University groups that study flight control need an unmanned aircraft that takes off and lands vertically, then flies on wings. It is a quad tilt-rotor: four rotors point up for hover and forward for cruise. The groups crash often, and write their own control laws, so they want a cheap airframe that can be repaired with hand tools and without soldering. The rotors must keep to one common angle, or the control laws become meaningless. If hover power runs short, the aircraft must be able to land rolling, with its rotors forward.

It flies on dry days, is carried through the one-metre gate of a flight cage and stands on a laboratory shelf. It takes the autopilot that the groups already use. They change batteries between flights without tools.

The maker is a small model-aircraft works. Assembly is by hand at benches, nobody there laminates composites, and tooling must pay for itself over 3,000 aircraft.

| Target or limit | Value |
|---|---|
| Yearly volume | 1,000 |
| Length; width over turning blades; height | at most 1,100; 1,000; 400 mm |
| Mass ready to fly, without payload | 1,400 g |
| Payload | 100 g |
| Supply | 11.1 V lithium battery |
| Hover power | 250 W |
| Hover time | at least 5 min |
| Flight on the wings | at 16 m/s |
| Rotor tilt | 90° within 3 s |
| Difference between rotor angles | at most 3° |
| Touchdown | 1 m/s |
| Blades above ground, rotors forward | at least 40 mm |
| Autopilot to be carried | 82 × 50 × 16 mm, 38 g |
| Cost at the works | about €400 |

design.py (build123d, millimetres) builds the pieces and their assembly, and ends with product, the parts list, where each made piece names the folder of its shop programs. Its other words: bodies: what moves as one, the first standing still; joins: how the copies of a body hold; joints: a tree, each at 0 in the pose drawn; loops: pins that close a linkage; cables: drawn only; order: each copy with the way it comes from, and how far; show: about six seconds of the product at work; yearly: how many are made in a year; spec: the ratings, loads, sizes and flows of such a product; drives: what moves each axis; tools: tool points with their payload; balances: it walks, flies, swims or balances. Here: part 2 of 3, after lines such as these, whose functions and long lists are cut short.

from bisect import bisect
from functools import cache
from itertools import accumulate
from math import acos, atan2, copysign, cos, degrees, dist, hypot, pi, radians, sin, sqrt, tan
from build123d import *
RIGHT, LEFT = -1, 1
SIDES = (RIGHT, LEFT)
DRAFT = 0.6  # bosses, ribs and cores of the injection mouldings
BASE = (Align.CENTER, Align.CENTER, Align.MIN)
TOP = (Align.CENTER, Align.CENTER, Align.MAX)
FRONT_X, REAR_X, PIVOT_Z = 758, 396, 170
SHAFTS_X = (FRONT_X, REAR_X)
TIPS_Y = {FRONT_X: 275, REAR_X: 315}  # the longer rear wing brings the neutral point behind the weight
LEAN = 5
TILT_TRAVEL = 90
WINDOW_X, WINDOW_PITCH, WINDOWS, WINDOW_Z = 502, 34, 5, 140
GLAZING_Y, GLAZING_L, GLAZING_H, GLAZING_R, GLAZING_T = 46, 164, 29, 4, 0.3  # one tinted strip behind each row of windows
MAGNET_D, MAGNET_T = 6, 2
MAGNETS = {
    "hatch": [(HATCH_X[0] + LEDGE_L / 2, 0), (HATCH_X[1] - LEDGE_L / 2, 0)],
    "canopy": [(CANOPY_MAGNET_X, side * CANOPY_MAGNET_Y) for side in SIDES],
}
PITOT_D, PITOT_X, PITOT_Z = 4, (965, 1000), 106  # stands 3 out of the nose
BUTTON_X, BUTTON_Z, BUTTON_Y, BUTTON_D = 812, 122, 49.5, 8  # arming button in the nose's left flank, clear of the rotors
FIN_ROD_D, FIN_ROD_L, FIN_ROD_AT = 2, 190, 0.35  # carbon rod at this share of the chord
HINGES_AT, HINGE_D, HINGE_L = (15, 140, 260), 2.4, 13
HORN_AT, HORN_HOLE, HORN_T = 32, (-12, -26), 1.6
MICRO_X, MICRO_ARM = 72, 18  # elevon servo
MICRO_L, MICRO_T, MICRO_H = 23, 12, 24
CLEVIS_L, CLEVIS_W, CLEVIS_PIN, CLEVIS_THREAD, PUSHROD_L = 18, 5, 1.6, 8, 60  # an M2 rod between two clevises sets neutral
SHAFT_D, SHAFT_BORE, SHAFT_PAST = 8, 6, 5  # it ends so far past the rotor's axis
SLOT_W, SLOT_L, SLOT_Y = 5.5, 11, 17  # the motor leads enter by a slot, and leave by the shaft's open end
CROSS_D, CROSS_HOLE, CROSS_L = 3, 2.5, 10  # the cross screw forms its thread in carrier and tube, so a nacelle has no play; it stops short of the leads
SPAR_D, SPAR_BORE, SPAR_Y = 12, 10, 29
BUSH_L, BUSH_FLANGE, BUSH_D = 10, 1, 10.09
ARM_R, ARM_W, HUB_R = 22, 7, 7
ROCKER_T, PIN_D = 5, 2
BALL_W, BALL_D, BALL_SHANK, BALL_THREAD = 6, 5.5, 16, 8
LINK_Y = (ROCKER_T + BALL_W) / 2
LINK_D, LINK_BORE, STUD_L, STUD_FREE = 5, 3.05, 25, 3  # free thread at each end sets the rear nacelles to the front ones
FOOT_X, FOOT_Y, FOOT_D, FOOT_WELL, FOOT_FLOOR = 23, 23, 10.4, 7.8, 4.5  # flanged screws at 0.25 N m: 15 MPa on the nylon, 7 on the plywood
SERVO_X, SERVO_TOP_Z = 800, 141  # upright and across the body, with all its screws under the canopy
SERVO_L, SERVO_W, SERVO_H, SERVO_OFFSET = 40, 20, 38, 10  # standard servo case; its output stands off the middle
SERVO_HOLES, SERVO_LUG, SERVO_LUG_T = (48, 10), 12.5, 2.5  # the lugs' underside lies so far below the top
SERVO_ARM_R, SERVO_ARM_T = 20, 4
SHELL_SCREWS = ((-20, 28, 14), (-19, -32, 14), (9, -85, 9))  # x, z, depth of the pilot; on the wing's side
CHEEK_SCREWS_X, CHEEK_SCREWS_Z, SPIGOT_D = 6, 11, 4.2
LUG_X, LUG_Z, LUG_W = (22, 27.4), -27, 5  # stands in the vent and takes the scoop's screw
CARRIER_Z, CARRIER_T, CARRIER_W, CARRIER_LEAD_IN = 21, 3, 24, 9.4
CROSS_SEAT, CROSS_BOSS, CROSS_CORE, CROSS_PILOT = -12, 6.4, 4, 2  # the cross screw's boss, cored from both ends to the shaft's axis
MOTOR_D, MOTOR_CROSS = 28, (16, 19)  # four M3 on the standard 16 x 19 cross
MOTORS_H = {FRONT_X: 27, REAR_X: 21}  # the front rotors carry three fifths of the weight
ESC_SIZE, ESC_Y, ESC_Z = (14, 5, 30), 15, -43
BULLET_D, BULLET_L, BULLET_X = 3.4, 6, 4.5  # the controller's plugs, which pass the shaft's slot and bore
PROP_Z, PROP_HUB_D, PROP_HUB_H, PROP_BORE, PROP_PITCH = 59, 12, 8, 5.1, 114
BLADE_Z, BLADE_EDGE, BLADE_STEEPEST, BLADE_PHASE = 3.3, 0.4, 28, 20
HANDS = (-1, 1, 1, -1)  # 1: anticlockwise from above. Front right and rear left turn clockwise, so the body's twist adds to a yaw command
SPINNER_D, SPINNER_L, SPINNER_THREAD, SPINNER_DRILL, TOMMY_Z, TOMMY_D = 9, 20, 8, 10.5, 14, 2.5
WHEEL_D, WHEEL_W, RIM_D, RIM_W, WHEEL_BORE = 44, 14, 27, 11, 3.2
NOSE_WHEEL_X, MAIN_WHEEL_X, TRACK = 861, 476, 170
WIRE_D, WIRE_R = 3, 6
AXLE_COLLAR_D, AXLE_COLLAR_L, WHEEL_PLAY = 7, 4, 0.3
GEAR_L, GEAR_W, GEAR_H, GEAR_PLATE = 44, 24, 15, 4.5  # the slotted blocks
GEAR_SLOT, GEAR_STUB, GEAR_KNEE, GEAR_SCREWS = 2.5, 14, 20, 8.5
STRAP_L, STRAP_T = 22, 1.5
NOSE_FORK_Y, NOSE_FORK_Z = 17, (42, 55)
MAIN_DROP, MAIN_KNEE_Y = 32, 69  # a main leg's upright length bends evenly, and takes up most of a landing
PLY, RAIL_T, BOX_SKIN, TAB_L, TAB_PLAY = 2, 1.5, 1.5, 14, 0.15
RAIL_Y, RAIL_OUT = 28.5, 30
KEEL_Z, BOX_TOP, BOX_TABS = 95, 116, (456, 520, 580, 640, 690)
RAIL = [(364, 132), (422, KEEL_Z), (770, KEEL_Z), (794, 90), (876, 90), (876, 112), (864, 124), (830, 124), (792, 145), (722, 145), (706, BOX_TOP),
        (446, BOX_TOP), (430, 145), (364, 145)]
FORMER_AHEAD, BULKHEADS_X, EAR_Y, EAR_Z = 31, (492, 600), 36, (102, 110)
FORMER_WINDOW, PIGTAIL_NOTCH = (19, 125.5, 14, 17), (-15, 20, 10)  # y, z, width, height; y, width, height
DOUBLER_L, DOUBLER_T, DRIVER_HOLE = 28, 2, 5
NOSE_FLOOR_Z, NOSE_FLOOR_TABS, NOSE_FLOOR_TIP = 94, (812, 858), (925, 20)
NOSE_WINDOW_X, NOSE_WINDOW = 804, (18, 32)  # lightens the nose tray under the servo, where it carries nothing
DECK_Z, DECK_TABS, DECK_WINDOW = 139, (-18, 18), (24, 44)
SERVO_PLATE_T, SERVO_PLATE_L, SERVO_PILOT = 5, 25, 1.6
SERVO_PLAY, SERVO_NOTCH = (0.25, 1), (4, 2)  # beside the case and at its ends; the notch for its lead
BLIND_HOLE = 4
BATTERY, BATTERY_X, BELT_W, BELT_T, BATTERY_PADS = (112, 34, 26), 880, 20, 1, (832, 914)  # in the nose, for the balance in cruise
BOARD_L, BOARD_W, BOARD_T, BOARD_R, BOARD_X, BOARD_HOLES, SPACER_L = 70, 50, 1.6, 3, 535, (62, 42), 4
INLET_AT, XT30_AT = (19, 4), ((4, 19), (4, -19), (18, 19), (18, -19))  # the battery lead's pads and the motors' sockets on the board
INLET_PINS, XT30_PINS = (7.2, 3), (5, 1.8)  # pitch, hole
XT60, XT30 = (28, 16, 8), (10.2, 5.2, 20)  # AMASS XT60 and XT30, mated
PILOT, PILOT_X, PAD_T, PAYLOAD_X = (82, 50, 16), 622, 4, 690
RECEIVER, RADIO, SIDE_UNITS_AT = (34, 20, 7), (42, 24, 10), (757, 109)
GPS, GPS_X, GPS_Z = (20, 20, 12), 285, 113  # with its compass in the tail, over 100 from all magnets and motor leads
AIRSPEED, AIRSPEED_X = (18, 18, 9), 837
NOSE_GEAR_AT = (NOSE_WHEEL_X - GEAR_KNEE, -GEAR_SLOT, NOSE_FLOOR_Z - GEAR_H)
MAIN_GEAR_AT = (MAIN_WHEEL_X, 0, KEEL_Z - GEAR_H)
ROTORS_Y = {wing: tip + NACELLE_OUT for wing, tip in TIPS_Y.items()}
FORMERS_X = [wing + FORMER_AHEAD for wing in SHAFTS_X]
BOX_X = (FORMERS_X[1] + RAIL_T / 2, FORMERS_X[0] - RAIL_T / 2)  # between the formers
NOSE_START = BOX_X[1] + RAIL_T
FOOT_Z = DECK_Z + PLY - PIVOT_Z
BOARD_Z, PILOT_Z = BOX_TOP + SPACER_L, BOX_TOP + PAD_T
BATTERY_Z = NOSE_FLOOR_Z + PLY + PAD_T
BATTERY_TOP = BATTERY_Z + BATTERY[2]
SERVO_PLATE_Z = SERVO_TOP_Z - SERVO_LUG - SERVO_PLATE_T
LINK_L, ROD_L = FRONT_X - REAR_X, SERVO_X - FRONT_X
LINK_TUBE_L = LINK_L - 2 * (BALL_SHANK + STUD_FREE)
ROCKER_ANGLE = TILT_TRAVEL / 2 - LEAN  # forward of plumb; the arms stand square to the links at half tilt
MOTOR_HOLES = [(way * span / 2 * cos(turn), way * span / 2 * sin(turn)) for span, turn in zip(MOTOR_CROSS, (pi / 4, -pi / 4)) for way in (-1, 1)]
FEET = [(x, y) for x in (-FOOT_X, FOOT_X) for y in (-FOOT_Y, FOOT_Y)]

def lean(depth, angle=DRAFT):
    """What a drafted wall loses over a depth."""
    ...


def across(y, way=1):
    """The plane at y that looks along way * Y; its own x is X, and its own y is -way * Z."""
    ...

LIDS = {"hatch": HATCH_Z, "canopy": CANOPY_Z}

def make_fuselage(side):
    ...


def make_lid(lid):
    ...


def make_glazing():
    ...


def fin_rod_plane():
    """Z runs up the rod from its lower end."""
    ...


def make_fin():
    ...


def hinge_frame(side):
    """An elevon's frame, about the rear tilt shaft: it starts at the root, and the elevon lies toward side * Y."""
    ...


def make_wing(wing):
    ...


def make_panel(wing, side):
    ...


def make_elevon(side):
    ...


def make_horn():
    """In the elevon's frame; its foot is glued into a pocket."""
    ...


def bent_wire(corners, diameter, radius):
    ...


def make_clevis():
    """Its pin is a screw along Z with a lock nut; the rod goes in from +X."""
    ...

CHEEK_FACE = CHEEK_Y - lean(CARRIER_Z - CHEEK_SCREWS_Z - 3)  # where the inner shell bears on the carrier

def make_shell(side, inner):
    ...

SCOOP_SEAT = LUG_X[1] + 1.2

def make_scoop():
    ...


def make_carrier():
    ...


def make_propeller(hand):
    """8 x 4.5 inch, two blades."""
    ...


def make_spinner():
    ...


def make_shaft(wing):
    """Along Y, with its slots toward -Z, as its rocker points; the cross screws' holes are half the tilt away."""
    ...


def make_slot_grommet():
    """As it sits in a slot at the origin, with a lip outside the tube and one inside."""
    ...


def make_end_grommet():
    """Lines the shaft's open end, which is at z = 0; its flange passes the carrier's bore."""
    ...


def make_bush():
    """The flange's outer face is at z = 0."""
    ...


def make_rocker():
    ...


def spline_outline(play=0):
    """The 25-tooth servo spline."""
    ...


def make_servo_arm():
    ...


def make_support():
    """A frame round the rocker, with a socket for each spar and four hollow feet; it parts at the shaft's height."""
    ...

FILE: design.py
# ---------------------------------------------------------------- landing gear

def gear_slot():
    """For the leg that leaves toward -Y: along the underside, then up into the block."""
    wide = WIRE_D / 2 + 0.1
    with BuildPart() as slot:
        with BuildSketch(Plane.YZ.offset(GEAR_SLOT)):
            Polygon((-GEAR_L, -1), (GEAR_STUB + wide, -1), (GEAR_STUB + wide, WIRE_D), (-GEAR_L, WIRE_D), align=None)
            Polygon((GEAR_STUB - WIRE_R, WIRE_D), (GEAR_STUB, WIRE_D), (GEAR_STUB, WIRE_R + WIRE_D), align=None)
        extrude(amount=wide, both=True)
        with Locations((GEAR_SLOT, GEAR_STUB, 0)):
            Cone(wide + lean(GEAR_H), wide, GEAR_H, align=BASE)
    return slot.part


def make_gear_block():
    """A slotted plate with two sockets for the legs and two screw bosses, tied by ribs."""
    sockets, screws = [(way * GEAR_SLOT, way * GEAR_STUB) for way in (-1, 1)], [(way * GEAR_SCREWS, 0) for way in (-1, 1)]
    with BuildPart() as block:
        with BuildSketch():
            RectangleRounded(GEAR_W, GEAR_L, 5)
        extrude(amount=GEAR_PLATE, taper=1)
        for spots, radius in ((sockets, 3.9), (screws, 3)):
            with BuildSketch():
                with Locations(*spots):
                    Circle(radius)
            extrude(amount=GEAR_H, taper=DRAFT)
        for a in sockets:
            for b in screws:
                with BuildSketch():
                    with Locations(((a[0] + b[0]) / 2, (a[1] + b[1]) / 2)):
                        Rectangle(dist(a, b), 1.5, rotation=degrees(atan2(a[1] - b[1], a[0] - b[0])))
                extrude(amount=GEAR_H, taper=DRAFT)
        with PolarLocations(0, 2):
            add(gear_slot(), mode=Mode.SUBTRACT)
        with Locations(*[(x, y, GEAR_H / 2) for x, y in screws]):  # pilots, cored from both ends
            Cone(0.85, 0.85 + lean(GEAR_H / 2), GEAR_H / 2, align=BASE, mode=Mode.SUBTRACT)
            Cone(0.85 + lean(GEAR_H / 2), 0.85, GEAR_H / 2, align=TOP, mode=Mode.SUBTRACT)
    return block.part


def make_gear_strap():
    with BuildPart() as strap:
        with BuildSketch():
            RectangleRounded(GEAR_W, STRAP_L, 4)
            with Locations((-GEAR_SCREWS, 0), (GEAR_SCREWS, 0)):
                Circle(1.2, mode=Mode.SUBTRACT)
        extrude(amount=STRAP_T)
    return strap.part


AXLE_END = WHEEL_W / 2 + WHEEL_PLAY + AXLE_COLLAR_L + 1
LEG_TOP = [(GEAR_SLOT, GEAR_STUB, GEAR_H - 1), (GEAR_SLOT, GEAR_STUB, WIRE_D / 2), (GEAR_SLOT, -GEAR_KNEE, WIRE_D / 2)]  # in its block
MAIN_LEG = LEG_TOP + [(GEAR_SLOT, -GEAR_KNEE, -MAIN_DROP)] + [(GEAR_SLOT, -y, WHEEL_D / 2 - MAIN_GEAR_AT[2]) for y in (MAIN_KNEE_Y, TRACK / 2 + AXLE_END)]
NOSE_LEG = LEG_TOP + [(GEAR_SLOT + y, -GEAR_KNEE, z - NOSE_GEAR_AT[2]) for y, z in
                      ((0, NOSE_FORK_Z[1]), (NOSE_FORK_Y, NOSE_FORK_Z[0]), (NOSE_FORK_Y, WHEEL_D / 2), (-AXLE_END, WHEEL_D / 2))]


def make_main_leg():
    return bent_wire(MAIN_LEG, WIRE_D, WIRE_R)


def make_nose_leg():
    return bent_wire(NOSE_LEG, WIRE_D, WIRE_R)


def make_hub():
    """Sleeve, web and rim."""
    sleeve, rim, web = WHEEL_W / 2, RIM_W / 2, 0.6
    half = [(WHEEL_BORE / 2, sleeve), (2.8, sleeve), (3, web), (RIM_D / 2 - 1.4, web), (RIM_D / 2 - 1.2, rim), (RIM_D / 2 - lean(rim, 1), rim)]
    with BuildPart() as hub:
        with BuildSketch(Plane.XZ):
            Polygon((RIM_D / 2, 0), *half[::-1], *[(r, -z) for r, z in half], align=None)
        revolve(axis=Axis.Z)
    return hub.part


def make_tyre():
    with BuildPart() as tyre:
        Cylinder(WHEEL_D / 2, WHEEL_W - 1)
        fillet(tyre.edges().filter_by(GeomType.CIRCLE), 5.5)
        Hole(RIM_D / 2)
    return tyre.part


# ---------------------------------------------------------------- plywood frame

def tray_outline(span, tabs):
    """A plate between the rails, with tabs through them."""
    with BuildSketch() as outline:
        with Locations((sum(span) / 2, 0)):
            Rectangle(span[1] - span[0], 2 * RAIL_Y)
        with Locations(*[(x, 0) for x in tabs]):
            Rectangle(TAB_L, 2 * RAIL_OUT)
    return outline.sketch


SERVO_SCREWS = [(SERVO_X + a * SERVO_HOLES[1] / 2, b * SERVO_HOLES[0] / 2) for a in (-1, 1) for b in (-1, 1)]
BOARD_SCREWS = [(a * BOARD_HOLES[0] / 2, b * BOARD_HOLES[1] / 2) for a in (-1, 1) for b in (-1, 1)]
MAIN_GEAR_SCREWS = [(MAIN_WHEEL_X + way * GEAR_SCREWS, 0) for way in (-1, 1)]


def make_rail():
    """Drawn in X and height: a solid web, a tower under each wing, and the nose. Keel and avionics tray lie in notches of its edges."""
    plates = [(KEEL_Z, BOX_SKIN, BOX_TABS), (BOX_TOP - BOX_SKIN, BOX_SKIN, BOX_TABS), (NOSE_FLOOR_Z, PLY, NOSE_FLOOR_TABS), (SERVO_PLATE_Z, SERVO_PLATE_T, [SERVO_X]),
              (DECK_Z, PLY, [shaft + x for shaft in SHAFTS_X for x in DECK_TABS])]
    with BuildPart() as rail:
        with BuildSketch():
            Polygon(*RAIL, align=None)
            for z, thick, tabs in plates:
                with Locations(*[(x, z + thick / 2) for x in tabs]):
                    Rectangle(TAB_L + TAB_PLAY, thick + TAB_PLAY, mode=Mode.SUBTRACT)
            with Locations(*[(x, sum(EAR_Z) / 2) for x in (*FORMERS_X, *BULKHEADS_X)]):
                Rectangle(RAIL_T + TAB_PLAY, EAR_Z[1] - EAR_Z[0] + TAB_PLAY, mode=Mode.SUBTRACT)
        extrude(amount=RAIL_T)
    return rail.part


def bulkhead_outline(top):
    """Drawn in Y and height. It stands on the keel, with an ear at each side and a notch that passes the battery lead and its plug."""
    low, (y, width, height) = KEEL_Z + BOX_SKIN, PIGTAIL_NOTCH
    with BuildSketch() as outline:
        with Locations((0, (low + top) / 2)):
            Rectangle(2 * RAIL_Y, top - low)
        with Locations((0, sum(EAR_Z) / 2)):
            Rectangle(2 * EAR_Y, EAR_Z[1] - EAR_Z[0])
        with Locations((y, low)):
            RectangleRounded(width, 2 * height, 3, mode=Mode.SUBTRACT)
    return outline.sketch


def make_bulkhead():
    with BuildPart() as bulkhead:
        extrude(bulkhead_outline(BOX_TOP - BOX_SKIN), RAIL_T)
    return bulkhead.part


def make_former():
    """Closes an end of the box, and rises to the wing's deck; the leads pass its windows."""
    y, z, width, height = FORMER_WINDOW
    with BuildPart() as former:
        with BuildSketch():
            add(bulkhead_outline(DECK_Z + PLY))
            with Locations(*[(side * y, z) for side in SIDES]):
                RectangleRounded(width, height, 2, mode=Mode.SUBTRACT)
        extrude(amount=RAIL_T)
    return former.part


def servo_plate_blank():
    """Holds the servo against the front former, which takes the drive rod's pull."""
    with BuildPart() as plate:
        with BuildSketch():
            add(tray_outline((NOSE_START, NOSE_START + SERVO_PLATE_L), [SERVO_X]))
            with Locations((SERVO_X - 1, 0)):
                Rectangle(SERVO_W + 2 * SERVO_PLAY[0] + 2, SERVO_L + 2 * SERVO_PLAY[1], mode=Mode.SUBTRACT)
            with Locations((SERVO_X, -SERVO_L / 2 - SERVO_PLAY[1])):
                Rectangle(SERVO_NOTCH[0], 2 * SERVO_NOTCH[1], mode=Mode.SUBTRACT)
        extrude(amount=SERVO_PLATE_T)
    return plate.part


def make_servo_plate():
    with BuildPart() as plate:
        add(servo_plate_blank())
        with Locations(*SERVO_SCREWS):
            Hole(SERVO_PILOT / 2)
    return plate.part


def make_keel():
    """The box's floor."""
    with BuildPart() as keel:
        with BuildSketch():
            add(tray_outline((BOX_X[0] - RAIL_T, NOSE_START), BOX_TABS))
            with Locations(*MAIN_GEAR_SCREWS):
                Circle(1.2, mode=Mode.SUBTRACT)
        extrude(amount=BOX_SKIN)
    return keel.part


def make_doubler():
    """Lies on the keel, and carries the main gear's load to the rails."""
    with BuildPart() as doubler:
        with BuildSketch():
            Rectangle(DOUBLER_L, 2 * RAIL_Y)
            with Locations((-GEAR_SCREWS, 0), (GEAR_SCREWS, 0)):
                Circle(1.2, mode=Mode.SUBTRACT)
        extrude(amount=DOUBLER_T)
    return doubler.part


def make_avionics_tray():
    """The box's lid, with holes for the battery lead and over the gear block's screws."""
    with BuildPart() as tray:
        with BuildSketch():
            add(tray_outline(BOX_X, BOX_TABS))
            with Locations(*MAIN_GEAR_SCREWS):
                Circle(DRIVER_HOLE / 2, mode=Mode.SUBTRACT)
            with Locations(*[(BOARD_X + x, y) for x, y in BOARD_SCREWS]):
                Circle(BLIND_HOLE / 2, mode=Mode.SUBTRACT)
            with Locations((BOARD_X - INLET_AT[0], -INLET_AT[1])):
                RectangleRounded(XT60[2] + 4, XT60[1] + 4, 3, mode=Mode.SUBTRACT)
        extrude(amount=BOX_SKIN)
    return tray.part


def make_nose_floor():
    """Carries the battery and the nose gear."""
    (x, y, _), root, (tip, half) = NOSE_GEAR_AT, RAIL[4][0], NOSE_FLOOR_TIP
    with BuildPart() as floor:
        with BuildSketch():
            add(tray_outline((NOSE_START, root), NOSE_FLOOR_TABS))
            Polygon((root, -RAIL_Y), (tip, -half), (tip, half), (root, RAIL_Y), align=None)
            with Locations(*[(BATTERY_X, side * (BATTERY[1] + BELT_T) / 2) for side in SIDES]):
                Rectangle(BELT_W + 1, 2.5, mode=Mode.SUBTRACT)
            with Locations(*[(x, y + way * GEAR_SCREWS) for way in (-1, 1)]):
                Circle(1.2, mode=Mode.SUBTRACT)
            with Locations((NOSE_WINDOW_X, 0)):
                RectangleRounded(*NOSE_WINDOW, 5, mode=Mode.SUBTRACT)
        extrude(amount=PLY)
    return floor.part


def make_deck():
    """Carries a wing's centre support, and butts on the former ahead of it."""
    half = FORMER_AHEAD - RAIL_T / 2
    with BuildPart() as deck:
        with BuildSketch():
            add(tray_outline((-half, half), DECK_TABS))
            RectangleRounded(*DECK_WINDOW, 4, mode=Mode.SUBTRACT)
            with Locations(*FEET):
                Circle(BLIND_HOLE / 2, mode=Mode.SUBTRACT)
        extrude(amount=PLY)
    return deck.part


def make_board():
    with BuildPart() as board:
        with BuildSketch():
            RectangleRounded(BOARD_L, BOARD_W, BOARD_R)
            with Locations(*BOARD_SCREWS):
                Circle(1.6, mode=Mode.SUBTRACT)
            with Locations(INLET_AT):
                with GridLocations(0, INLET_PINS[0], 1, 2):
                    Circle(INLET_PINS[1] / 2, mode=Mode.SUBTRACT)
            with Locations(*XT30_AT):
                with GridLocations(XT30_PINS[0], 0, 2, 1):
                    Circle(XT30_PINS[1] / 2, mode=Mode.SUBTRACT)
        extrude(amount=BOARD_T)
    return board.part


# ---------------------------------------------------------------- bought parts

def make_screw(diameter, length, head, height, drive=0):
    """The head stands on z = 0. drive: across the flats of a hexagon socket."""
    with BuildPart() as screw:
        Cylinder(head / 2, height, align=BASE)
        chamfer(screw.edges().sort_by(Axis.Z)[-1], height / (8 if height >= diameter else 2.5))
        Cylinder(diameter / 2, length, align=TOP)
        with BuildSketch(Plane.XY.offset(height)):
            if drive:
                RegularPolygon(drive / 2, 6, major_radius=False)
            else:
                Rectangle(head / 2, 0.5)
                Rectangle(0.5, head / 2)
        extrude(amount=-height / 2, mode=Mode.SUBTRACT)
    return screw.part


def make_cap_screw(diameter, length):
    head, drive = {1.6: (3, 1.5), 2: (3.8, 1.5)}[diameter]
    return make_screw(diameter, length, head, diameter, drive)


def make_button_screw(length, flanged=False):
    return make_screw(3, length, 6.9 if flanged else 5.7, 1.65, 2)


def make_tapping_screw(length):
    return make_screw(2.2, length, 4.2, 1.8)


def make_nut(diameter, flats, height):
    with BuildPart() as nut:
        with BuildSketch():
            RegularPolygon(flats / 2, 6, major_radius=False)
            Circle(diameter / 2, mode=Mode.SUBTRACT)
        extrude(amount=height)
    return nut.part


def make_round(diameter, length, bore=0, align=BASE):
    """Tubes, rods, pins, spacers, magnets and set screws."""
    with BuildPart() as piece:
        Cylinder(diameter / 2, length, align=align)
        if bore:
            Hole(bore / 2)
    return piece.part


def make_unit(size, corner=2):
    """A cased electronic unit, standing on z = 0."""
    with BuildPart() as unit:
        with BuildSketch():
            RectangleRounded(size[0], size[1], corner)
        extrude(amount=size[2])
        chamfer(unit.edges().group_by(Axis.Z)[-1], 0.6)
    return unit.part


def make_controller():
    """A speed controller with its plugs, mated: the loom's three on the end toward +Y, and the motor's three on the other."""
    with BuildPart() as controller:
        add(make_unit((ESC_SIZE[0], ESC_SIZE[2], ESC_SIZE[1])))
        with BuildSketch(across(ESC_SIZE[2] / 2)):
            with Locations((-BULLET_X, -ESC_SIZE[1] / 2), (BULLET_X, -ESC_SIZE[1] / 2)):
                Circle(BULLET_D / 2)
            with Locations((0, -ESC_SIZE[1] / 2)):
                Rectangle(4.2, 3.2)
        extrude(amount=BULLET_L)
        with BuildSketch(across(-ESC_SIZE[2] / 2, -1)):
            with Locations(*[(phase * BULLET_X, ESC_SIZE[1] / 2) for phase in (-1, 0, 1)]):
                Circle(BULLET_D / 2)
        extrude(amount=BULLET_L)
    return controller.part


def make_blind_nut():
    with BuildPart() as nut:
        Cylinder(5, 0.8, align=TOP)
        Cylinder(BLIND_HOLE / 2 - 0.05, 4, align=BASE)
        with Locations((0, 0, 4)):
            Hole(1.5)
    return nut.part


def make_axle_collar():
    with BuildPart() as collar:
        Cylinder(AXLE_COLLAR_D / 2, AXLE_COLLAR_L)
        Hole(WIRE_D / 2 + 0.03)
        with Locations(Plane.YZ):
            Cylinder(1.25, AXLE_COLLAR_D, align=BASE, mode=Mode.SUBTRACT)
    return collar.part


def make_motor_stator(height):
    """Base, bearing tube and the twelve wound teeth."""
    with BuildPart() as stator:
        Cylinder(MOTOR_D / 2, 5, align=BASE)
        Cylinder(4.5, height - 4, align=BASE)
        with Locations((0, 0, 8)):
            with PolarLocations(7.4, 12):
                Box(7, 2.2, height - 15, align=BASE)
        with Locations((0, 0, 2)):
            Cylinder(1.65, height, align=BASE, mode=Mode.SUBTRACT)
        with Locations(*MOTOR_HOLES):
            Cylinder(1.5, 5, align=BASE, mode=Mode.SUBTRACT)
    return stator.part


SEAT_H = PROP_Z - CARRIER_Z
STUD_H = SEAT_H + PROP_HUB_H + 6.5


def make_motor_rotor(height):
    """Vented bell, shaft and the M5 propeller adapter."""
    with BuildPart() as rotor:
        with BuildSketch(Plane.XZ):
            bell = MOTOR_D / 2
            Polygon((0, 2.2), (1.6, 2.2), (1.6, height - 3.8), (bell - 2.7, height - 3.8), (bell - 2.7, 5.6), (bell, 5.6), (bell, height - 3), (bell - 3, height),
                    (4, height), (4, SEAT_H - 3), (5, SEAT_H - 2), (5, SEAT_H), (2.5, SEAT_H), (2.5, STUD_H), (0, STUD_H), align=None)
        revolve(axis=Axis.Z)
        with Locations((0, 0, height)):
            with PolarLocations(8, 5):
                Hole(2.4, 4)
    return rotor.part


def make_tilt_servo():
    """The output's axis is Z, and the top is at z = 0."""
    with BuildPart() as case:
        with Locations((-SERVO_OFFSET, 0, -2)):
            Box(SERVO_L, SERVO_W, SERVO_H - 2, align=TOP)
        fillet(case.edges().filter_by(Axis.Z), 1.5)
        with Locations((-SERVO_OFFSET, 0, -SERVO_LUG)):
            Box(SERVO_HOLES[0] + 6.5, SERVO_W - 1, SERVO_LUG_T, align=BASE)
        with Locations((-SERVO_OFFSET, 0, 0)):
            with GridLocations(*SERVO_HOLES, 2, 2):
                Hole(1.2)  # the grommets' eyelets
        Cylinder(6.5, 2, align=TOP)
        Hole(3.55, 6)
    return case.part


def make_tilt_output():
    with BuildPart() as output:
        with Locations((0, 0, 1)):
            Cylinder(3.5, 6.9, align=TOP)
        with BuildSketch(Plane.XY.offset(1)):
            Polygon(*spline_outline(), align=None)
        extrude(amount=3.5)
        with Locations((0, 0, 4.5)):
            Hole(1.5, 7)
    return output.part


def make_micro_servo():
    """The output's axis is Z; its arm turns in the plane z = 0 and the case lies above."""
    with BuildPart() as case:
        with Locations((MICRO_T / 2 - MICRO_L / 2, 0, 4)):
            Box(MICRO_L, MICRO_T, MICRO_H - 3, align=BASE)
        with Locations((MICRO_T / 2 - MICRO_L / 2, 0, 8)):
            Box(MICRO_L + 8, MICRO_T - 1, 2, align=BASE)
        with Locations((0, 0, 1.5)):
            Cylinder(5.5, 3, align=BASE)
            Cylinder(2.45, 5, align=BASE, mode=Mode.SUBTRACT)
    return case.part


def make_micro_output():
    with BuildPart() as output:
        with BuildSketch():
            Circle(3.4)
            with Locations((MICRO_ARM, 0)):
                Circle(2)
            make_hull()
            with Locations((MICRO_ARM, 0)):
                Circle(CLEVIS_PIN / 2 + 0.05, mode=Mode.SUBTRACT)
        extrude(amount=HORN_T / 2, both=True)
        Cylinder(2.4, 6.4, align=BASE)
    return output.part


def make_ball():
    with BuildPart() as ball:
        Sphere(BALL_D / 2)
        Cylinder(1.9, BALL_W)
        Hole(1.03)
    return ball.part


def make_ball_socket():
    with BuildPart() as socket:
        Cylinder(4, 3)
        with Locations(Plane.YZ.offset(3)):
            Cylinder(2.5, BALL_SHANK - 3, align=BASE)
        with Locations(Plane.YZ.offset(BALL_SHANK)):
            Hole(1.5, BALL_THREAD + 1.5)
        Sphere(BALL_D / 2 + 0.04, mode=Mode.SUBTRACT)
    return socket.part


def make_hinge_leaf(way):
    """A pin hinge about Y: the fork lies toward +X (1), the tongue toward -X (-1)."""
    radius = HINGE_D / 2
    with BuildPart() as leaf:
        with BuildSketch(Plane.XZ):
            with Locations((way * HINGE_L / 2, 0)):
                SlotCenterToCenter(HINGE_L, HINGE_D + 0.02)
        extrude(amount=HINGE_D, both=True)
        with Locations(Plane.YZ.offset(-way * 2)):
            Cylinder(radius, HINGE_L + 2, align=BASE if way > 0 else TOP, mode=Mode.INTERSECT)
        if way > 0:
            Box(3.6, 1, 4, mode=Mode.SUBTRACT)
            Cylinder(0.4, 1.6, rotation=(90, 0, 0))
        else:
            with Locations((0, -1.45, 0), (0, 1.45, 0)):
                Box(3.6, 2, 4, mode=Mode.SUBTRACT)
            Cylinder(0.45, 2, rotation=(90, 0, 0), mode=Mode.SUBTRACT)
    return leaf.part


def make_belt():
    """Round the battery and under its tray, whose underside is at z = 0."""
    width, height = BATTERY[1], BATTERY_TOP - NOSE_FLOOR_Z
    with BuildPart() as belt:
        with BuildSketch(Plane.YZ):
            with Locations((0, height / 2)):
                RectangleRounded(width + 2 * BELT_T, height + 2 * BELT_T, BELT_T)
                Rectangle(width, height, mode=Mode.SUBTRACT)
        extrude(amount=BELT_W / 2, both=True)
    return belt.part


def make_connector(size, upright):
    """A mated pair, keyed by its two chamfered edges."""
    with BuildPart() as pair:
        Box(*size, align=BASE)
        keyed = pair.edges().filter_by(Axis.Z).group_by(Axis.X)[0] if upright else pair.edges().filter_by(Axis.X).group_by(Axis.Y)[0]
        chamfer(keyed, min(size) / 3.5)
    return pair.part


def make_pitot():
    with BuildPart() as pitot:
        Cylinder(PITOT_D / 2, PITOT_X[1] - PITOT_X[0], align=BASE)
        fillet(pitot.edges().sort_by(Axis.Z)[-1], 1.2)
        Cylinder(0.6, PITOT_X[1] - PITOT_X[0], align=BASE, mode=Mode.SUBTRACT)
    return pitot.part


def make_button():
    with BuildPart() as button:
        Cylinder(BUTTON_D / 2, 9, align=TOP)
        Cylinder(BUTTON_D / 2 + 1.2, 1.2, align=BASE)
        Cylinder(2.5, 2.5, align=BASE)
    return button.part


# ---------------------------------------------------------------- places

def facing(point, z_dir, x_dir=None):
    return Plane(point, x_dir=x_dir or ((0, 1, 0) if z_dir[0] else (1, 0, 0)), z_dir=z_dir).location


def spot(place, point=(0, 0, 0)):
    return [round(v, 3) for v in (place * Pos(*point)).position]


def heading(place, way):
    return [round(v, 5) for v in (place * Pos(*way)).position - place.position]


def reach(centre, radius, target, length, way):
    """Where an arm about centre meets a rod of that length from target, in a plane; way picks the side."""
    span = dist(centre, target)
    angle = atan2(target[1] - centre[1], target[0] - centre[0]) + way * acos((span**2 + radius**2 - length**2) / (2 * span * radius))
    return centre[0] + radius * cos(angle), centre[1] + radius * sin(angle)


def rocker_pin(shaft):
    return shaft + ARM_R * sin(radians(ROCKER_ANGLE)), PIVOT_Z - ARM_R * cos(radians(ROCKER_ANGLE))


def along(point, way, upright):
    """X points along way, and Z as nearly along upright as it can."""
    way = Vector(way).normalized()
    return facing(point, way.cross(Vector(upright)).cross(way), way)


X, Y, Z, DOWN = (1, 0, 0), (0, 1, 0), (0, 0, 1), (0, 0, -1)
WING_AT = [Pos(x, 0, PIVOT_Z) for x in SHAFTS_X]
SHAFT_AT = [wing * Rot(0, LEAN, 0) for wing in WING_AT]
TUBE_AT = [shaft * Rot(0, -TILT_TRAVEL / 2, 0) for shaft in SHAFT_AT]
CORNERS = [(shaft, side) for shaft in (0, 1) for side in SIDES]  # front right, front left, rear right, rear left
TURNING = {hand: [k for k in range(4) if HANDS[k] == hand] for hand in (1, -1)}
NACELLE_AT = [SHAFT_AT[shaft] * Pos(0, side * ROTORS_Y[SHAFTS_X[shaft]], 0) for shaft, side in CORNERS]
NACELLES = [(place, side) for place, (_, side) in zip(NACELLE_AT, CORNERS)]
CARRIER_AT = [place * Rot(0, 0, 90 - 90 * side) for place, side in NACELLES]  # its pilots face the wing
MOTOR_AT = [place * Pos(0, 0, CARRIER_Z) for place in CARRIER_AT]
ROCKER_AT = [tube * facing((0, -ROCKER_T / 2, 0), Y, DOWN) for tube in TUBE_AT]
FRONT_PIN, REAR_PIN = rocker_pin(FRONT_X), rocker_pin(REAR_X)
SERVO_AXIS, SERVO_BALL_Z = (SERVO_X, -SERVO_OFFSET), SERVO_TOP_Z + 1 + SERVO_ARM_T + BALL_W / 2
SERVO_PIN = reach(SERVO_AXIS, SERVO_ARM_R, (FRONT_PIN[0], LINK_Y), sqrt(ROD_L**2 - (FRONT_PIN[1] - SERVO_BALL_Z) ** 2), -1)
ROD_ENDS = (Vector(FRONT_PIN[0], LINK_Y, FRONT_PIN[1]), Vector(*SERVO_PIN, SERVO_BALL_Z))
LINK_ENDS = [facing((x, -LINK_Y, z), Y, way) for (x, z), way in ((FRONT_PIN, (-1, 0, 0)), (REAR_PIN, X))]
BALL_AT = [*LINK_ENDS, facing(ROD_ENDS[0], Y), facing(ROD_ENDS[1], Z)]
SOCKET_AT = [*LINK_ENDS, along(ROD_ENDS[0], ROD_ENDS[1] - ROD_ENDS[0], Y), along(ROD_ENDS[1], ROD_ENDS[0] - ROD_ENDS[1], Z)]
SERVO_AT = facing((*SERVO_AXIS, SERVO_TOP_Z), Z, (0, -1, 0))
OUTPUT_AT = facing((*SERVO_AXIS, SERVO_TOP_Z), Z, Vector(SERVO_PIN) - Vector(SERVO_AXIS))
ELEVON_AT = [WING_AT[1] * hinge_frame(side) for side in SIDES]
ELEVONS = list(zip(ELEVON_AT, SIDES))
PUSHROD_WAY = Vector(MICRO_X - HORN_HOLE[0], 0, -MICRO_ARM - HORN_HOLE[1])
PUSHROD_ENDS = (HORN_HOLE, (MICRO_X, -MICRO_ARM))
CLEVIS_AT = [frame * facing((x, side * HORN_AT, z), (0, side, 0), PUSHROD_WAY * way) for frame, side in ELEVONS for (x, z), way in zip(PUSHROD_ENDS, (1, -1))]
GEAR_AT = [Pos(*NOSE_GEAR_AT) * Rot(0, 0, 90), Pos(*MAIN_GEAR_AT)]
WHEEL_AT = [facing((x, y, WHEEL_D / 2), Y, (-1, 0, 0)) for x, y in ((NOSE_WHEEL_X, 0), *[(MAIN_WHEEL_X - side * GEAR_SLOT, side * TRACK / 2) for side in SIDES])]
AXLE_COLLAR_AT = [wheel * Pos(0, 0, way * (WHEEL_W / 2 + WHEEL_PLAY + AXLE_COLLAR_L / 2)) for wheel, out in zip(WHEEL_AT, (RIGHT, RIGHT, LEFT)) for way in (-out, out)]
BOARD_AT = Pos(BOARD_X, 0, BOARD_Z) * Rot(0, 0, 180)
PLUG_Z = BATTERY_TOP + BELT_T
MAGNET_AT = [(x, y, level) for lid, level in LIDS.items() for x, y in MAGNETS[lid]]
PADS_AT = [*[(PILOT_X + a * (PILOT[0] / 2 - 9), side * (PILOT[1] / 2 - 7), BOX_TOP) for a in (-1, 1) for side in SIDES],
           *[(x, side * (BATTERY[1] / 2 - 7), NOSE_FLOOR_Z + PLY) for x in BATTERY_PADS for side in SIDES]]
STANDING = Rot(90, 0, 0)  # for plates drawn in X and height; their thickness then lies toward -Y

if __name__ == "__main__":
    inner_shells, outer_shells = ({side: make_shell(side, inner) for side in SIDES} for inner in (True, False))
    scoop, carrier, spinner, esc = make_scoop(), make_carrier(), make_spinner(), make_controller()
    stators, rotors = ([make(MOTORS_H[wing]) for wing in SHAFTS_X] for make in (make_motor_stator, make_motor_rotor))
    propellers = {hand: make_propeller(hand) for hand in (1, -1)}
    support, bush, rocker, slot_grommet, end_grommet = make_support(), make_bush(), make_rocker(), make_slot_grommet(), make_end_grommet()
    rail, former, bulkhead, deck, glazing, horn, clevis = make_rail(), make_former(), make_bulkhead(), make_deck(), make_glazing(), make_horn(), make_clevis()
    gear_block, gear_strap, main_leg, hub, tyre = make_gear_block(), make_gear_strap(), make_main_leg(), make_hub(), make_tyre()
    ball, ball_socket, fork, tongue, micro, micro_output = make_ball(), make_ball_socket(), make_hinge_leaf(1), make_hinge_leaf(-1), make_micro_servo(), make_micro_output()
    spars = [make_round(SPAR_D, TIPS_Y[wing] - SPAR_Y, SPAR_BORE) for wing in SHAFTS_X]
    magnet, stud, pushrod = make_round(MAGNET_D, MAGNET_T), make_round(3, STUD_L, align=TOP), make_round(2, PUSHROD_L, align=TOP)
    pin, spacer = make_round(PIN_D + 0.04, 2 * HUB_R, 1.2), make_round(7, SPACER_L, 4.2)
    set_screw, axle_collar, jam_nut = make_round(2.5, 3, align=TOP), make_axle_collar(), make_nut(3, 5.5, 1.5)
    short_screw, long_screw, cross_screw = make_tapping_screw(6.5), make_tapping_screw(9.5), make_screw(CROSS_D, CROSS_L, 5.6, 2.4)
    button_screw, board_screw, wing_screw, clevis_screw = make_button_screw(6), make_button_screw(8), make_button_screw(8, flanged=True), make_cap_screw(CLEVIS_PIN, 8)
    blind_nut, lock_nut, rod_nut, clevis_nut = make_blind_nut(), make_nut(2, 4, 2.2), make_nut(2, 4, 1), make_nut(CLEVIS_PIN, 3.2, 1.8)
    pad, motor_plug = make_unit((12, 12, PAD_T)), make_connector(XT30, True)

    assembly = Compound(children=[
        make_fuselage(RIGHT),  # Fuselage right-1
        make_fuselage(LEFT),  # Fuselage left-1
        make_fin(),  # Fin-1
        fin_rod_plane().location * make_round(FIN_ROD_D, FIN_ROD_L),  # Fin rod-1
        make_lid("hatch"),  # Service hatch-1
        make_lid("canopy"),  # Canopy-1
        *[facing(point, way) * magnet for way in (DOWN, Z) for point in MAGNET_AT],  # Magnet
        *[facing((WINDOW_X, side * GLAZING_Y, WINDOW_Z), (0, -side, 0)) * glazing for side in SIDES],  # Glazing
        WING_AT[0] * make_wing(FRONT_X),  # Front wing-1
        WING_AT[1] * make_wing(REAR_X),  # Rear wing-1
        WING_AT[0] * make_panel(FRONT_X, RIGHT),  # Front panel right-1
        WING_AT[0] * make_panel(FRONT_X, LEFT),  # Front panel left-1
        WING_AT[1] * make_panel(REAR_X, RIGHT),  # Rear panel right-1
        WING_AT[1] * make_panel(REAR_X, LEFT),  # Rear panel left-1
        WING_AT[1] * make_elevon(RIGHT),  # Elevon right-1
        WING_AT[1] * make_elevon(LEFT),  # Elevon left-1
        *[frame * Pos(0, side * at, 0) * fork for frame, side in ELEVONS for at in HINGES_AT],  # Hinge fork
        *[frame * Pos(0, side * at, 0) * tongue for frame, side in ELEVONS for at in HINGES_AT],  # Hinge tongue
        *[frame * Pos(0, side * HORN_AT, 0) * horn for frame, side in ELEVONS],  # Horn
        *[frame * facing((MICRO_X, side * HORN_AT, 0), (0, side, 0)) * micro for frame, side in ELEVONS],  # Elevon servo
        *[frame * facing((MICRO_X, side * HORN_AT, 0), (0, side, 0), DOWN) * micro_output for frame, side in ELEVONS],  # Elevon servo output
        *[place * clevis for place in CLEVIS_AT],  # Clevis
        *[place * Pos(0, 0, CLEVIS_W / 2) * clevis_screw for place in CLEVIS_AT],  # Clevis screw
        *[place * facing((0, 0, -CLEVIS_W / 2), DOWN) * clevis_nut for place in CLEVIS_AT],  # Clevis nut
        *[place * facing(((PUSHROD_WAY.length + PUSHROD_L) / 2, 0, 0), X) * pushrod for place in CLEVIS_AT[::2]],  # Pushrod
        *[place * facing((CLEVIS_L, 0, 0), X) * rod_nut for place in CLEVIS_AT],  # Pushrod nut
        *[wing * support for wing in WING_AT],  # Centre support
        *[wing * Pos(x, y, FOOT_Z + FOOT_FLOOR) * wing_screw for wing in WING_AT for x, y in FEET],  # Wing screw
        *[WING_AT[0] * facing((0, side * SPAR_Y, 0), (0, side, 0)) * spars[0] for side in SIDES],  # Front spar
        *[WING_AT[1] * facing((0, side * SPAR_Y, 0), (0, side, 0)) * spars[1] for side in SIDES],  # Rear spar
        *[WING_AT[k] * facing((0, side * y, 0), (0, side * way, 0)) * bush for k, side in CORNERS for y, way in ((SPAR_Y - BUSH_FLANGE, 1), (TIPS_Y[SHAFTS_X[k]] + BUSH_FLANGE, -1))],  # Tilt bush
        TUBE_AT[0] * make_shaft(FRONT_X),  # Front cross shaft-1
        TUBE_AT[1] * make_shaft(REAR_X),  # Rear cross shaft-1
        *[TUBE_AT[k] * Pos(0, side * SLOT_Y, 0) * slot_grommet for k, side in CORNERS],  # Slot grommet
        *[place * facing((0, side * SHAFT_PAST, 0), (0, side, 0)) * end_grommet for place, side in NACELLES],  # End grommet
        *[place * rocker for place in ROCKER_AT],  # Rocker
        *[place * facing((0, -HUB_R, ROCKER_T / 2), Y) * pin for place in ROCKER_AT],  # Rocker pin
        *[place * ball for place in BALL_AT],  # Ball
        *[place * ball_socket for place in SOCKET_AT],  # Ball socket
        BALL_AT[1] * facing((BALL_SHANK + STUD_FREE, 0, 0), X) * make_round(LINK_D, LINK_TUBE_L, LINK_BORE),  # Link tube-1
        *[place * facing((BALL_SHANK - BALL_THREAD, 0, 0), (-1, 0, 0)) * stud for place in BALL_AT[:2]],  # Link stud

        SOCKET_AT[3] * facing(((ROD_L + STUD_L) / 2, 0, 0), X) * make_round(3, STUD_L, align=TOP),  # Drive rod-1
        *[place * facing((BALL_SHANK, 0, 0), X) * jam_nut for place in SOCKET_AT],  # Jam nut
        BALL_AT[0] * facing((0, 0, -BALL_W / 2), DOWN) * make_cap_screw(2, 20),  # Front ball screw-1
        BALL_AT[1] * facing((0, 0, -BALL_W / 2), DOWN) * make_cap_screw(2, 14),  # Rear ball screw-1
        BALL_AT[3] * Pos(0, 0, BALL_W / 2) * make_cap_screw(2, 10),  # Arm ball screw-1
        *[place * lock_nut for place in (BALL_AT[2] * Pos(0, 0, BALL_W / 2), BALL_AT[1] * Pos(0, 0, BALL_W / 2 + ROCKER_T))],  # Ball nut
        SERVO_AT * make_tilt_servo(),  # Tilt servo-1
        OUTPUT_AT * make_tilt_output(),  # Tilt servo output-1
        OUTPUT_AT * Pos(0, 0, 1) * make_servo_arm(),  # Servo arm-1
        OUTPUT_AT * Pos(0, 0, 1 + SERVO_ARM_T) * make_button_screw(6, flanged=True),  # Arm screw-1
        *[Pos(x, y, SERVO_TOP_Z - SERVO_LUG + SERVO_LUG_T) * long_screw for x, y in SERVO_SCREWS],  # Servo screw
        *[place * inner_shells[RIGHT] for place in NACELLE_AT[0::2]],  # Right nacelle inner
        *[place * outer_shells[RIGHT] for place in NACELLE_AT[0::2]],  # Right nacelle outer
        *[place * inner_shells[LEFT] for place in NACELLE_AT[1::2]],  # Left nacelle inner
        *[place * outer_shells[LEFT] for place in NACELLE_AT[1::2]],  # Left nacelle outer
        *[place * scoop for place in NACELLE_AT],  # Scoop
        *[place * facing((SCOOP_SEAT, 0, LUG_Z), X) * short_screw for place in NACELLE_AT],  # Scoop screw
        *[place * facing((x, -side * 2.4, z), (0, -side, 0)) * long_screw for place, side in NACELLES for x, z, _ in SHELL_SCREWS],  # Shell screw
        *[place * carrier for place in CARRIER_AT],  # Motor carrier
        *[place * facing((way * CHEEK_SCREWS_X, -CHEEK_FACE - 1.5, CHEEK_SCREWS_Z), (0, -1, 0)) * short_screw for place in CARRIER_AT for way in (-1, 1)],  # Cheek screw
        *[place * facing((0, 0, CROSS_SEAT), DOWN) * cross_screw for place in NACELLE_AT],  # Cross screw
        *[place * stators[0] for place in MOTOR_AT[:2]],  # Front motor stator
        *[place * stators[1] for place in MOTOR_AT[2:]],  # Rear motor stator
        MOTOR_AT[TURNING[1][0]] * rotors[0],  # Front motor rotor anticlockwise-1
        MOTOR_AT[TURNING[-1][0]] * rotors[0],  # Front motor rotor clockwise-1
        MOTOR_AT[TURNING[1][1]] * rotors[1],  # Rear motor rotor anticlockwise-1
        MOTOR_AT[TURNING[-1][1]] * rotors[1],  # Rear motor rotor clockwise-1
        *[place * facing((x, y, -CARRIER_T), DOWN) * button_screw for place in MOTOR_AT for x, y in MOTOR_HOLES],  # Motor screw
        *[place * facing((0, -side * ESC_Y, ESC_Z), (0, side, 0), (-side, 0, 0)) * esc for place, side in NACELLES],  # Speed controller
        *[NACELLE_AT[k] * Pos(0, 0, PROP_Z) * Rot(0, 0, BLADE_PHASE) * propellers[1] for k in TURNING[1]],  # Propeller anticlockwise
        *[NACELLE_AT[k] * Pos(0, 0, PROP_Z) * Rot(0, 0, -BLADE_PHASE) * propellers[-1] for k in TURNING[-1]],  # Propeller clockwise
        *[NACELLE_AT[k] * Pos(0, 0, PROP_Z + PROP_HUB_H) * spinner for k in TURNING[1]],  # Spinner nut right-hand
        *[NACELLE_AT[k] * Pos(0, 0, PROP_Z + PROP_HUB_H) * spinner for k in TURNING[-1]],  # Spinner nut left-hand
        *[Pos(0, y, 0) * STANDING * rail for y in (-RAIL_Y, RAIL_OUT)],  # Rail
        *[facing((x - RAIL_T / 2, 0, 0), X) * former for x in FORMERS_X],  # Former
        *[facing((x - RAIL_T / 2, 0, 0), X) * bulkhead for x in BULKHEADS_X],  # Bulkhead
        Pos(0, 0, KEEL_Z) * make_keel(),  # Keel-1
        Pos(MAIN_WHEEL_X, 0, KEEL_Z + BOX_SKIN) * make_doubler(),  # Gear doubler-1
        Pos(0, 0, BOX_TOP - BOX_SKIN) * make_avionics_tray(),  # Avionics tray-1
        Pos(0, 0, SERVO_PLATE_Z) * make_servo_plate(),  # Servo plate-1
        Pos(0, 0, NOSE_FLOOR_Z) * make_nose_floor(),  # Nose tray-1
        *[Pos(x, 0, DECK_Z) * deck for x in SHAFTS_X],  # Wing deck
        *[Pos(wing + x, y, DECK_Z) * blind_nut for wing in SHAFTS_X for x, y in FEET],  # Blind nut
        *[place * gear_block for place in GEAR_AT],  # Gear block
        *[place * Pos(0, 0, -STRAP_T) * gear_strap for place in GEAR_AT],  # Gear strap
        *[place * Pos(way * GEAR_SCREWS, 0, GEAR_H + over) * long_screw for place, over in zip(GEAR_AT, (PLY, BOX_SKIN + DOUBLER_T)) for way in (-1, 1)],  # Block screw
        *[place * facing((way * GEAR_SCREWS, 0, -STRAP_T), DOWN) * short_screw for place in GEAR_AT for way in (-1, 1)],  # Strap screw
        GEAR_AT[0] * make_nose_leg(),  # Nose leg-1
        *[GEAR_AT[1] * Rot(0, 0, turn) * main_leg for turn in (0, 180)],  # Main leg
        *[place * hub for place in WHEEL_AT],  # Wheel hub
        *[place * tyre for place in WHEEL_AT],  # Tyre
        *[place * axle_collar for place in AXLE_COLLAR_AT],  # Axle collar
        *[place * facing((WIRE_D / 2 + 3, 0, 0), X) * set_screw for place in AXLE_COLLAR_AT],  # Axle screw
        Pos(BATTERY_X, 0, BATTERY_Z) * make_unit(BATTERY),  # Battery-1
        Pos(BATTERY_X, 0, NOSE_FLOOR_Z) * make_belt(),  # Battery strap-1
        Pos(BATTERY_X, 0, PLUG_Z) * make_connector(XT60, False),  # Battery connector-1
        BOARD_AT * make_board(),  # Power board-1
        *[BOARD_AT * Pos(x, y, BOARD_T) * motor_plug for x, y in XT30_AT],  # Motor connector
        *[BOARD_AT * Pos(x, y, -SPACER_L) * spacer for x, y in BOARD_SCREWS],  # Board spacer
        *[BOARD_AT * Pos(x, y, BOARD_T) * board_screw for x, y in BOARD_SCREWS],  # Board screw
        *[BOARD_AT * Pos(x, y, -SPACER_L - BOX_SKIN) * blind_nut for x, y in BOARD_SCREWS],  # Board nut
        Pos(PILOT_X, 0, PILOT_Z) * make_unit(PILOT, 6),  # Autopilot-1
        *[Pos(*point) * pad for point in PADS_AT],  # Damping pad
        facing((SIDE_UNITS_AT[0], RAIL_OUT, SIDE_UNITS_AT[1]), Y) * make_unit(RECEIVER),  # Receiver-1
        facing((SIDE_UNITS_AT[0], -RAIL_OUT, SIDE_UNITS_AT[1]), (0, -1, 0)) * make_unit(RADIO),  # Telemetry radio-1
        Pos(GPS_X, 0, GPS_Z) * make_unit(GPS, 3),  # Satellite receiver-1
        facing((AIRSPEED_X, RAIL_Y, PITOT_Z), (0, -1, 0)) * make_unit(AIRSPEED),  # Airspeed sensor-1
        facing((PITOT_X[0], 0, PITOT_Z), X) * make_pitot(),  # Pitot tube-1
        facing((BUTTON_X, BUTTON_Y, BUTTON_Z), Y) * make_button(),  # Arming button-1
    ])


# ---------------------------------------------------------------- product

def copies(name, count, group=0):
    """The names of one group of count copies."""
    return [f"{name}-{group * count + k + 1}" for k in range(count)]


def one(name, index=0):
    return f"{name}-{index + 1}"


def made(material, finish, **more):
    return {"material": material, "finish": finish, **more}


def bought(name, finish, material, grams=None, **more):
    return {"bought": name, "finish": finish, "material": material, **({"grams": grams} if grams else {}), **more}


def thread(diameter, pitch, start, end, male=False, **more):
    return {"male": male, "d": diameter, "pitch": pitch, "from": list(start), "to": list(end), **more}


GREY = "#565c6b"
FOAM, SHELL, PLYWOOD = made("foam", f"{GREY} plastic"), made("PA6", f"{GREY} plastic"), made("plywood", "plywood")
NYLON, WIRE = made("PA6-GF30", "black plastic"), made("stainless spring steel 301", "stainless steel")
MADE = {
    **dict.fromkeys(("Fuselage right", "Fuselage left", "Fin", "Service hatch", "Front wing", "Rear wing", "Front panel right",
                     "Front panel left", "Rear panel right", "Rear panel left", "Elevon right", "Elevon left"), FOAM),
    "Canopy": made("foam", "#1c2433 plastic"),
    "Glazing": made("PET", "#1c2433 plastic"),
    **dict.fromkeys(("Right nacelle inner", "Right nacelle outer", "Left nacelle inner", "Left nacelle outer"), SHELL),
    "Scoop": made("PA6", "white plastic"),
    **dict.fromkeys(("Motor carrier", "Centre support", "Gear block"), NYLON),
    "Tilt bush": made("acetal (POM)", "white plastic"),
    **dict.fromkeys(("Front cross shaft", "Rear cross shaft"), made("aluminium 7075-T6", "aluminium")),
    "Rocker": made("aluminium 6061-T6", "aluminium"),
    "Gear strap": made("aluminium 5052-H32", "aluminium"),
    **dict.fromkeys(("Nose leg", "Main leg"), WIRE),
    **dict.fromkeys(("Rail", "Former", "Bulkhead", "Keel", "Gear doubler", "Avionics tray", "Servo plate", "Nose tray", "Wing deck"), PLYWOOD),
    "Power board": made("FR4", "green"),
}

MOTORS = {  # name, grams of stator and rotor; the adapter of a clockwise motor has a left-hand thread
    "Front": ("brushless outrunner motor 2212 1400 rpm/V 11.1 V 200 W with M5 propeller adapter and 125 mm leads with 2 mm bullet plugs", 28, 24),
    "Rear": ("brushless outrunner motor 2206 1200 rpm/V 11.1 V 100 W with M5 propeller adapter and 125 mm leads with 2 mm bullet plugs", 16, 15),
}
WAYS, THREAD_HANDS = {1: "anticlockwise", -1: "clockwise"}, {1: "right-hand", -1: "left-hand"}  # the propeller's drag tightens each nut
WHEEL = "light foam wheel 44 x 14 for a 3 mm axle"
TILT_SERVO = "digital servo, standard size, steel gears, 6 V 2.5 A, 3.2 N m"
MICRO_SERVO = "micro servo, metal gears, 6 V 0.7 A, 0.22 N m"
BALL_LINK, PIN_HINGE = "ball link M3 with 2 mm bore", "nylon pin hinge 2.4 x 26"
CARBON = dict(finish="black plastic", material="carbon fibre")
BOUGHT = {
    **{f"{end} motor stator": bought(name, "black anodised", "steel", grams, threads=[thread(3, 0.5, (x, y, 0), (x, y, 5)) for x, y in MOTOR_HOLES])
       for end, (name, grams, _) in MOTORS.items()},
    **{f"{end} motor rotor {way}": bought(name, "aluminium", "aluminium", grams, threads=[thread(5, 0.8, (0, 0, STUD_H), (0, 0, SEAT_H + 3), True, left=hand < 0)])
       for end, (name, _, grams) in MOTORS.items() for hand, way in WAYS.items()},
    **{f"Propeller {way}": bought(f"balanced propeller 8 x 4.5 inch, {way}, 5 mm bore", "black plastic", "glass-filled nylon", 6.6) for way in WAYS.values()},
    **{f"Spinner nut {name}": bought(f"spinner nut M5 {name}, 9 x 20", "black anodised", "aluminium", 1.9, threads=[thread(5, 0.8, (0, 0, 0), (0, 0, SPINNER_THREAD), left=hand < 0)])
       for hand, name in THREAD_HANDS.items()},
    "Speed controller": bought("brushless speed controller 25 A, 3S, with 2 mm bullet plugs for supply and motor, and signal plug", "black plastic", "plastic", 9),  # plugs and sockets are drawn as one
    "Tilt servo": bought(TILT_SERVO, "black plastic", "plastic", 58),
    "Servo arm": bought("aluminium servo arm 25T with an M2 hole at 20", "aluminium", "aluminium", 2.3, threads=[thread(2, 0.4, (SERVO_ARM_R, 0, SERVO_ARM_T), (SERVO_ARM_R, 0, 0))]),
    "Tilt servo output": bought(TILT_SERVO, "steel", "steel", 2, threads=[thread(3, 0.5, (0, 0, 4.5), (0, 0, -2.5))]),
    "Elevon servo": bought(MICRO_SERVO, "black plastic", "plastic", 10),
    "Elevon servo output": bought(MICRO_SERVO, "white plastic", "nylon", 1),
    "Ball": bought(BALL_LINK, "steel", "steel", 0.6),
    "Ball socket": bought(BALL_LINK, "black plastic", "nylon", 0.3, threads=[thread(3, 0.5, (BALL_SHANK, 0, 0), (BALL_SHANK - BALL_THREAD - 1.5, 0, 0))]),
    "Hinge fork": bought(PIN_HINGE, "grey plastic", "nylon", 0.1),
    "Hinge tongue": bought(PIN_HINGE, "grey plastic", "nylon", 0.1),
    **{name: bought(f"flanged button screw ISO 7380-2, M3 x {length}", "blackened steel", "steel", grams, threads=[thread(3, 0.5, (0, 0, -length), (0, 0, 0), True)])
       for name, length, grams in (("Arm screw", 6, 0.6), ("Wing screw", 8, 0.7))},
    "Cross screw": bought(f"thread-forming pan head screw DIN 7500 C, M{CROSS_D} x {CROSS_L}", "zinc steel", "steel", 0.75, threads=[thread(CROSS_D, -0.5, (0, 0, -CROSS_L), (0, 0, 0), True)]),
    "Horn": bought("nylon control horn with glue-in foot", "white plastic", "nylon", 0.7),
    "Clevis": bought("nylon clevis M2 for an M1.6 screw pin", "white plastic", "nylon", 0.3, threads=[thread(2, 0.4, (CLEVIS_L, 0, 0), (CLEVIS_L - CLEVIS_THREAD, 0, 0))]),
    "Wheel hub": bought(WHEEL, "light grey plastic", "nylon", 2.2),
    "Tyre": bought(WHEEL, "black rubber", "foam", 1.6),
    "Slot grommet": bought(f"oval rubber grommet for a {SLOT_W} x {SLOT_L} slot", "black rubber", "rubber", 0.1),
    "End grommet": bought(f"rubber cable bush for a {SHAFT_BORE} bore", "black rubber", "rubber", 0.1),
    **{f"{end} spar": bought(f"carbon fibre tube 12 x 10 x {TIPS_Y[wing] - SPAR_Y}", grams=grams, **CARBON) for end, wing, grams in zip(MOTORS, SHAFTS_X, (13, 15))},
    "Link tube": bought(f"carbon fibre tube 5 x 3 x {LINK_TUBE_L}", grams=6.2, **CARBON),
    "Fin rod": bought("carbon fibre rod 2 x 190", grams=0.9, **CARBON),
    **dict.fromkeys(("Blind nut", "Board nut"), bought("blind nut M3 x 4 for plywood", "zinc steel", "steel", 0.6, threads=[thread(3, 0.5, (0, 0, 4), (0, 0, -0.8))])),
    "Rocker pin": bought("slotted spring pin ISO 8752, 2 x 14", "blackened steel", "spring steel", 0.2),  # 2.3 across when free; drawn as fitted
    "Axle collar": bought("wheel collar 3 x 7 x 4", "blackened steel", "steel", 0.9, threads=[thread(2.5, 0.45, (AXLE_COLLAR_D / 2, 0, 0), (WIRE_D / 2, 0, 0))]),
    "Battery": bought("lithium-polymer battery 3S 11.1 V 2600 mAh 30C with fuse, protection board and thermistor", "blue plastic", "plastic", 210),
    "Battery strap": bought("hook-and-loop strap 20 x 200", "black fabric", "fabric", 2, flexible=True),
    "Battery connector": bought("XT60 plug and socket for leads, 60 A", "yellow plastic", "nylon", 7),  # plug and socket are drawn as one
    "Motor connector": bought("XT30 plug and board socket, 30 A", "yellow plastic", "nylon", 1.8),
    "Board spacer": bought("nylon spacer 4.2 x 7 x 4", "white plastic", "nylon", 0.1),
    "Autopilot": bought("Pixhawk autopilot with inertial unit and barometer, 5 V 1.5 W", "black plastic", "plastic", 38),
    "Damping pad": bought("self-adhesive damping pad 12 x 12 x 4", "black foam", "foam", 0.1),
    "Receiver": bought("radio receiver 2.4 GHz, 5 V 0.3 W", "black plastic", "plastic", 6),
    "Telemetry radio": bought("telemetry radio 900 MHz, 5 V 0.5 W", "black plastic", "plastic", 11),
    "Satellite receiver": bought("satellite receiver with compass, 20 x 20, 5 V 0.3 W", "black plastic", "plastic", 8),
    "Airspeed sensor": bought("digital airspeed sensor, 5 V 0.02 W", "black plastic", "plastic", 3.5),
    "Pitot tube": bought("pitot tube 4 x 35", "black anodised", "aluminium", 1.1),
    "Arming button": bought("autopilot safety button with lamp", "black plastic", "plastic", 1),
    **{name: {"bought": size} for size, names in {
        "MAGNET 6x2": ["Magnet"], "ROD M3x25": ["Link stud", "Drive rod"], "ROD M2x60": ["Pushrod"],
        "ISO7380 M3x8": ["Board screw"], "ISO7380 M3x6": ["Motor screw"], "ISO4035 M3": ["Jam nut"], "ISO4035 M2": ["Pushrod nut"],
        "ISO4026 M2.5x3": ["Axle screw"], "ISO4762 M1.6x8": ["Clevis screw"], "ISO10511 M1.6": ["Clevis nut"], "ISO10511 M2": ["Ball nut"],
        "ISO4762 M2x20": ["Front ball screw"], "ISO4762 M2x14": ["Rear ball screw"], "ISO4762 M2x10": ["Arm ball screw"],
        "TAPPING 2.2x6.5": ["Cheek screw", "Scoop screw", "Strap screw"], "TAPPING 2.2x9.5": ["Shell screw", "Block screw", "Servo screw"],
    }.items() for name in names},
}

HAND, END = {RIGHT: "right", LEFT: "left"}, ("front", "rear")
CORNER_NAMES = [f"{END[shaft]} {HAND[side]}" for shaft, side in CORNERS]
WHEEL_NAMES = ("nose wheel", "right wheel", "left wheel")
HALVES = ("Fuselage right-1", "Fuselage left-1")
WING_COPIES = ("Front wing-1", "Rear wing-1")
LID_COPIES = ("Service hatch-1", "Canopy-1")
SHAFTS = [f"{end.title()} cross shaft-1" for end in END]
SPARS, STATORS = ([one(f"{END[shaft].title()} {name}", k % 2) for k, (shaft, _) in enumerate(CORNERS)] for name in ("spar", "motor stator"))
ROTORS = [f"{END[shaft].title()} motor rotor {WAYS[hand]}-1" for (shaft, _), hand in zip(CORNERS, HANDS)]
PROPELLERS, SPINNERS = ([one(f"{name} {words[hand]}", shaft) for (shaft, _), hand in zip(CORNERS, HANDS)] for name, words in (("Propeller", WAYS), ("Spinner nut", THREAD_HANDS)))
INNER, OUTER = ([one(f"{HAND[side].title()} nacelle {half}", shaft) for shaft, side in CORNERS] for half in ("inner", "outer"))
PANELS = [f"{END[shaft].title()} panel {HAND[side]}-1" for shaft, side in CORNERS]
ELEVON_COPIES = [f"Elevon {HAND[side]}-1" for side in SIDES]
LEGS = ("Nose leg-1", "Main leg-1", "Main leg-2")
FORMERS = [*copies("Former", 2), *copies("Bulkhead", 2)]
CROSS_PLATES = ["Keel-1", "Gear doubler-1", "Avionics tray-1", "Servo plate-1", "Nose tray-1", *copies("Wing deck", 2), *FORMERS]


def nacelle_copies(k):
    return [INNER[k], OUTER[k], STATORS[k], *[one(name, k) for name in ("Scoop", "Scoop screw", "Motor carrier", "Cross screw", "Speed controller")],
            *copies("Shell screw", 3, k), *copies("Cheek screw", 2, k), *copies("Motor screw", 4, k)]


def shaft_copies(k):
    return [SHAFTS[k], *[one(name, k) for name in ("Rocker", "Rocker pin", "Ball", "Ball nut")], f"{END[k].title()} ball screw-1",
            *copies("Slot grommet", 2, k), *copies("End grommet", 2, k), *nacelle_copies(2 * k), *nacelle_copies(2 * k + 1)]


BODIES = {
    "airframe": [*HALVES],
    "front shaft": [*shaft_copies(0), "Ball-3"],
    "rear shaft": shaft_copies(1),
    "servo arm": ["Tilt servo output-1", "Servo arm-1", "Arm screw-1", "Ball-4", "Arm ball screw-1"],
    "link": ["Link tube-1", *copies("Link stud", 2), *copies("Jam nut", 2), *copies("Ball socket", 2)],
    "drive rod": ["Drive rod-1", *copies("Jam nut", 2, 1), *copies("Ball socket", 2, 1)],
    **{f"{name} rotor": [ROTORS[k], PROPELLERS[k], SPINNERS[k]] for k, name in enumerate(CORNER_NAMES)},
    **{f"{HAND[side]} elevon": [ELEVON_COPIES[k], one("Horn", k), *copies("Hinge tongue", 3, k)] for k, side in enumerate(SIDES)},
    **{f"{HAND[side]} servo arm": [one("Elevon servo output", k)] for k, side in enumerate(SIDES)},
    **{f"{HAND[side]} pushrod": [one("Pushrod", k), *[copy for name in ("Pushrod nut", "Clevis", "Clevis screw", "Clevis nut") for copy in copies(name, 2, k)]] for k, side in enumerate(SIDES)},
    **{name: [one("Wheel hub", k), one("Tyre", k)] for k, name in enumerate(WHEEL_NAMES)},
}
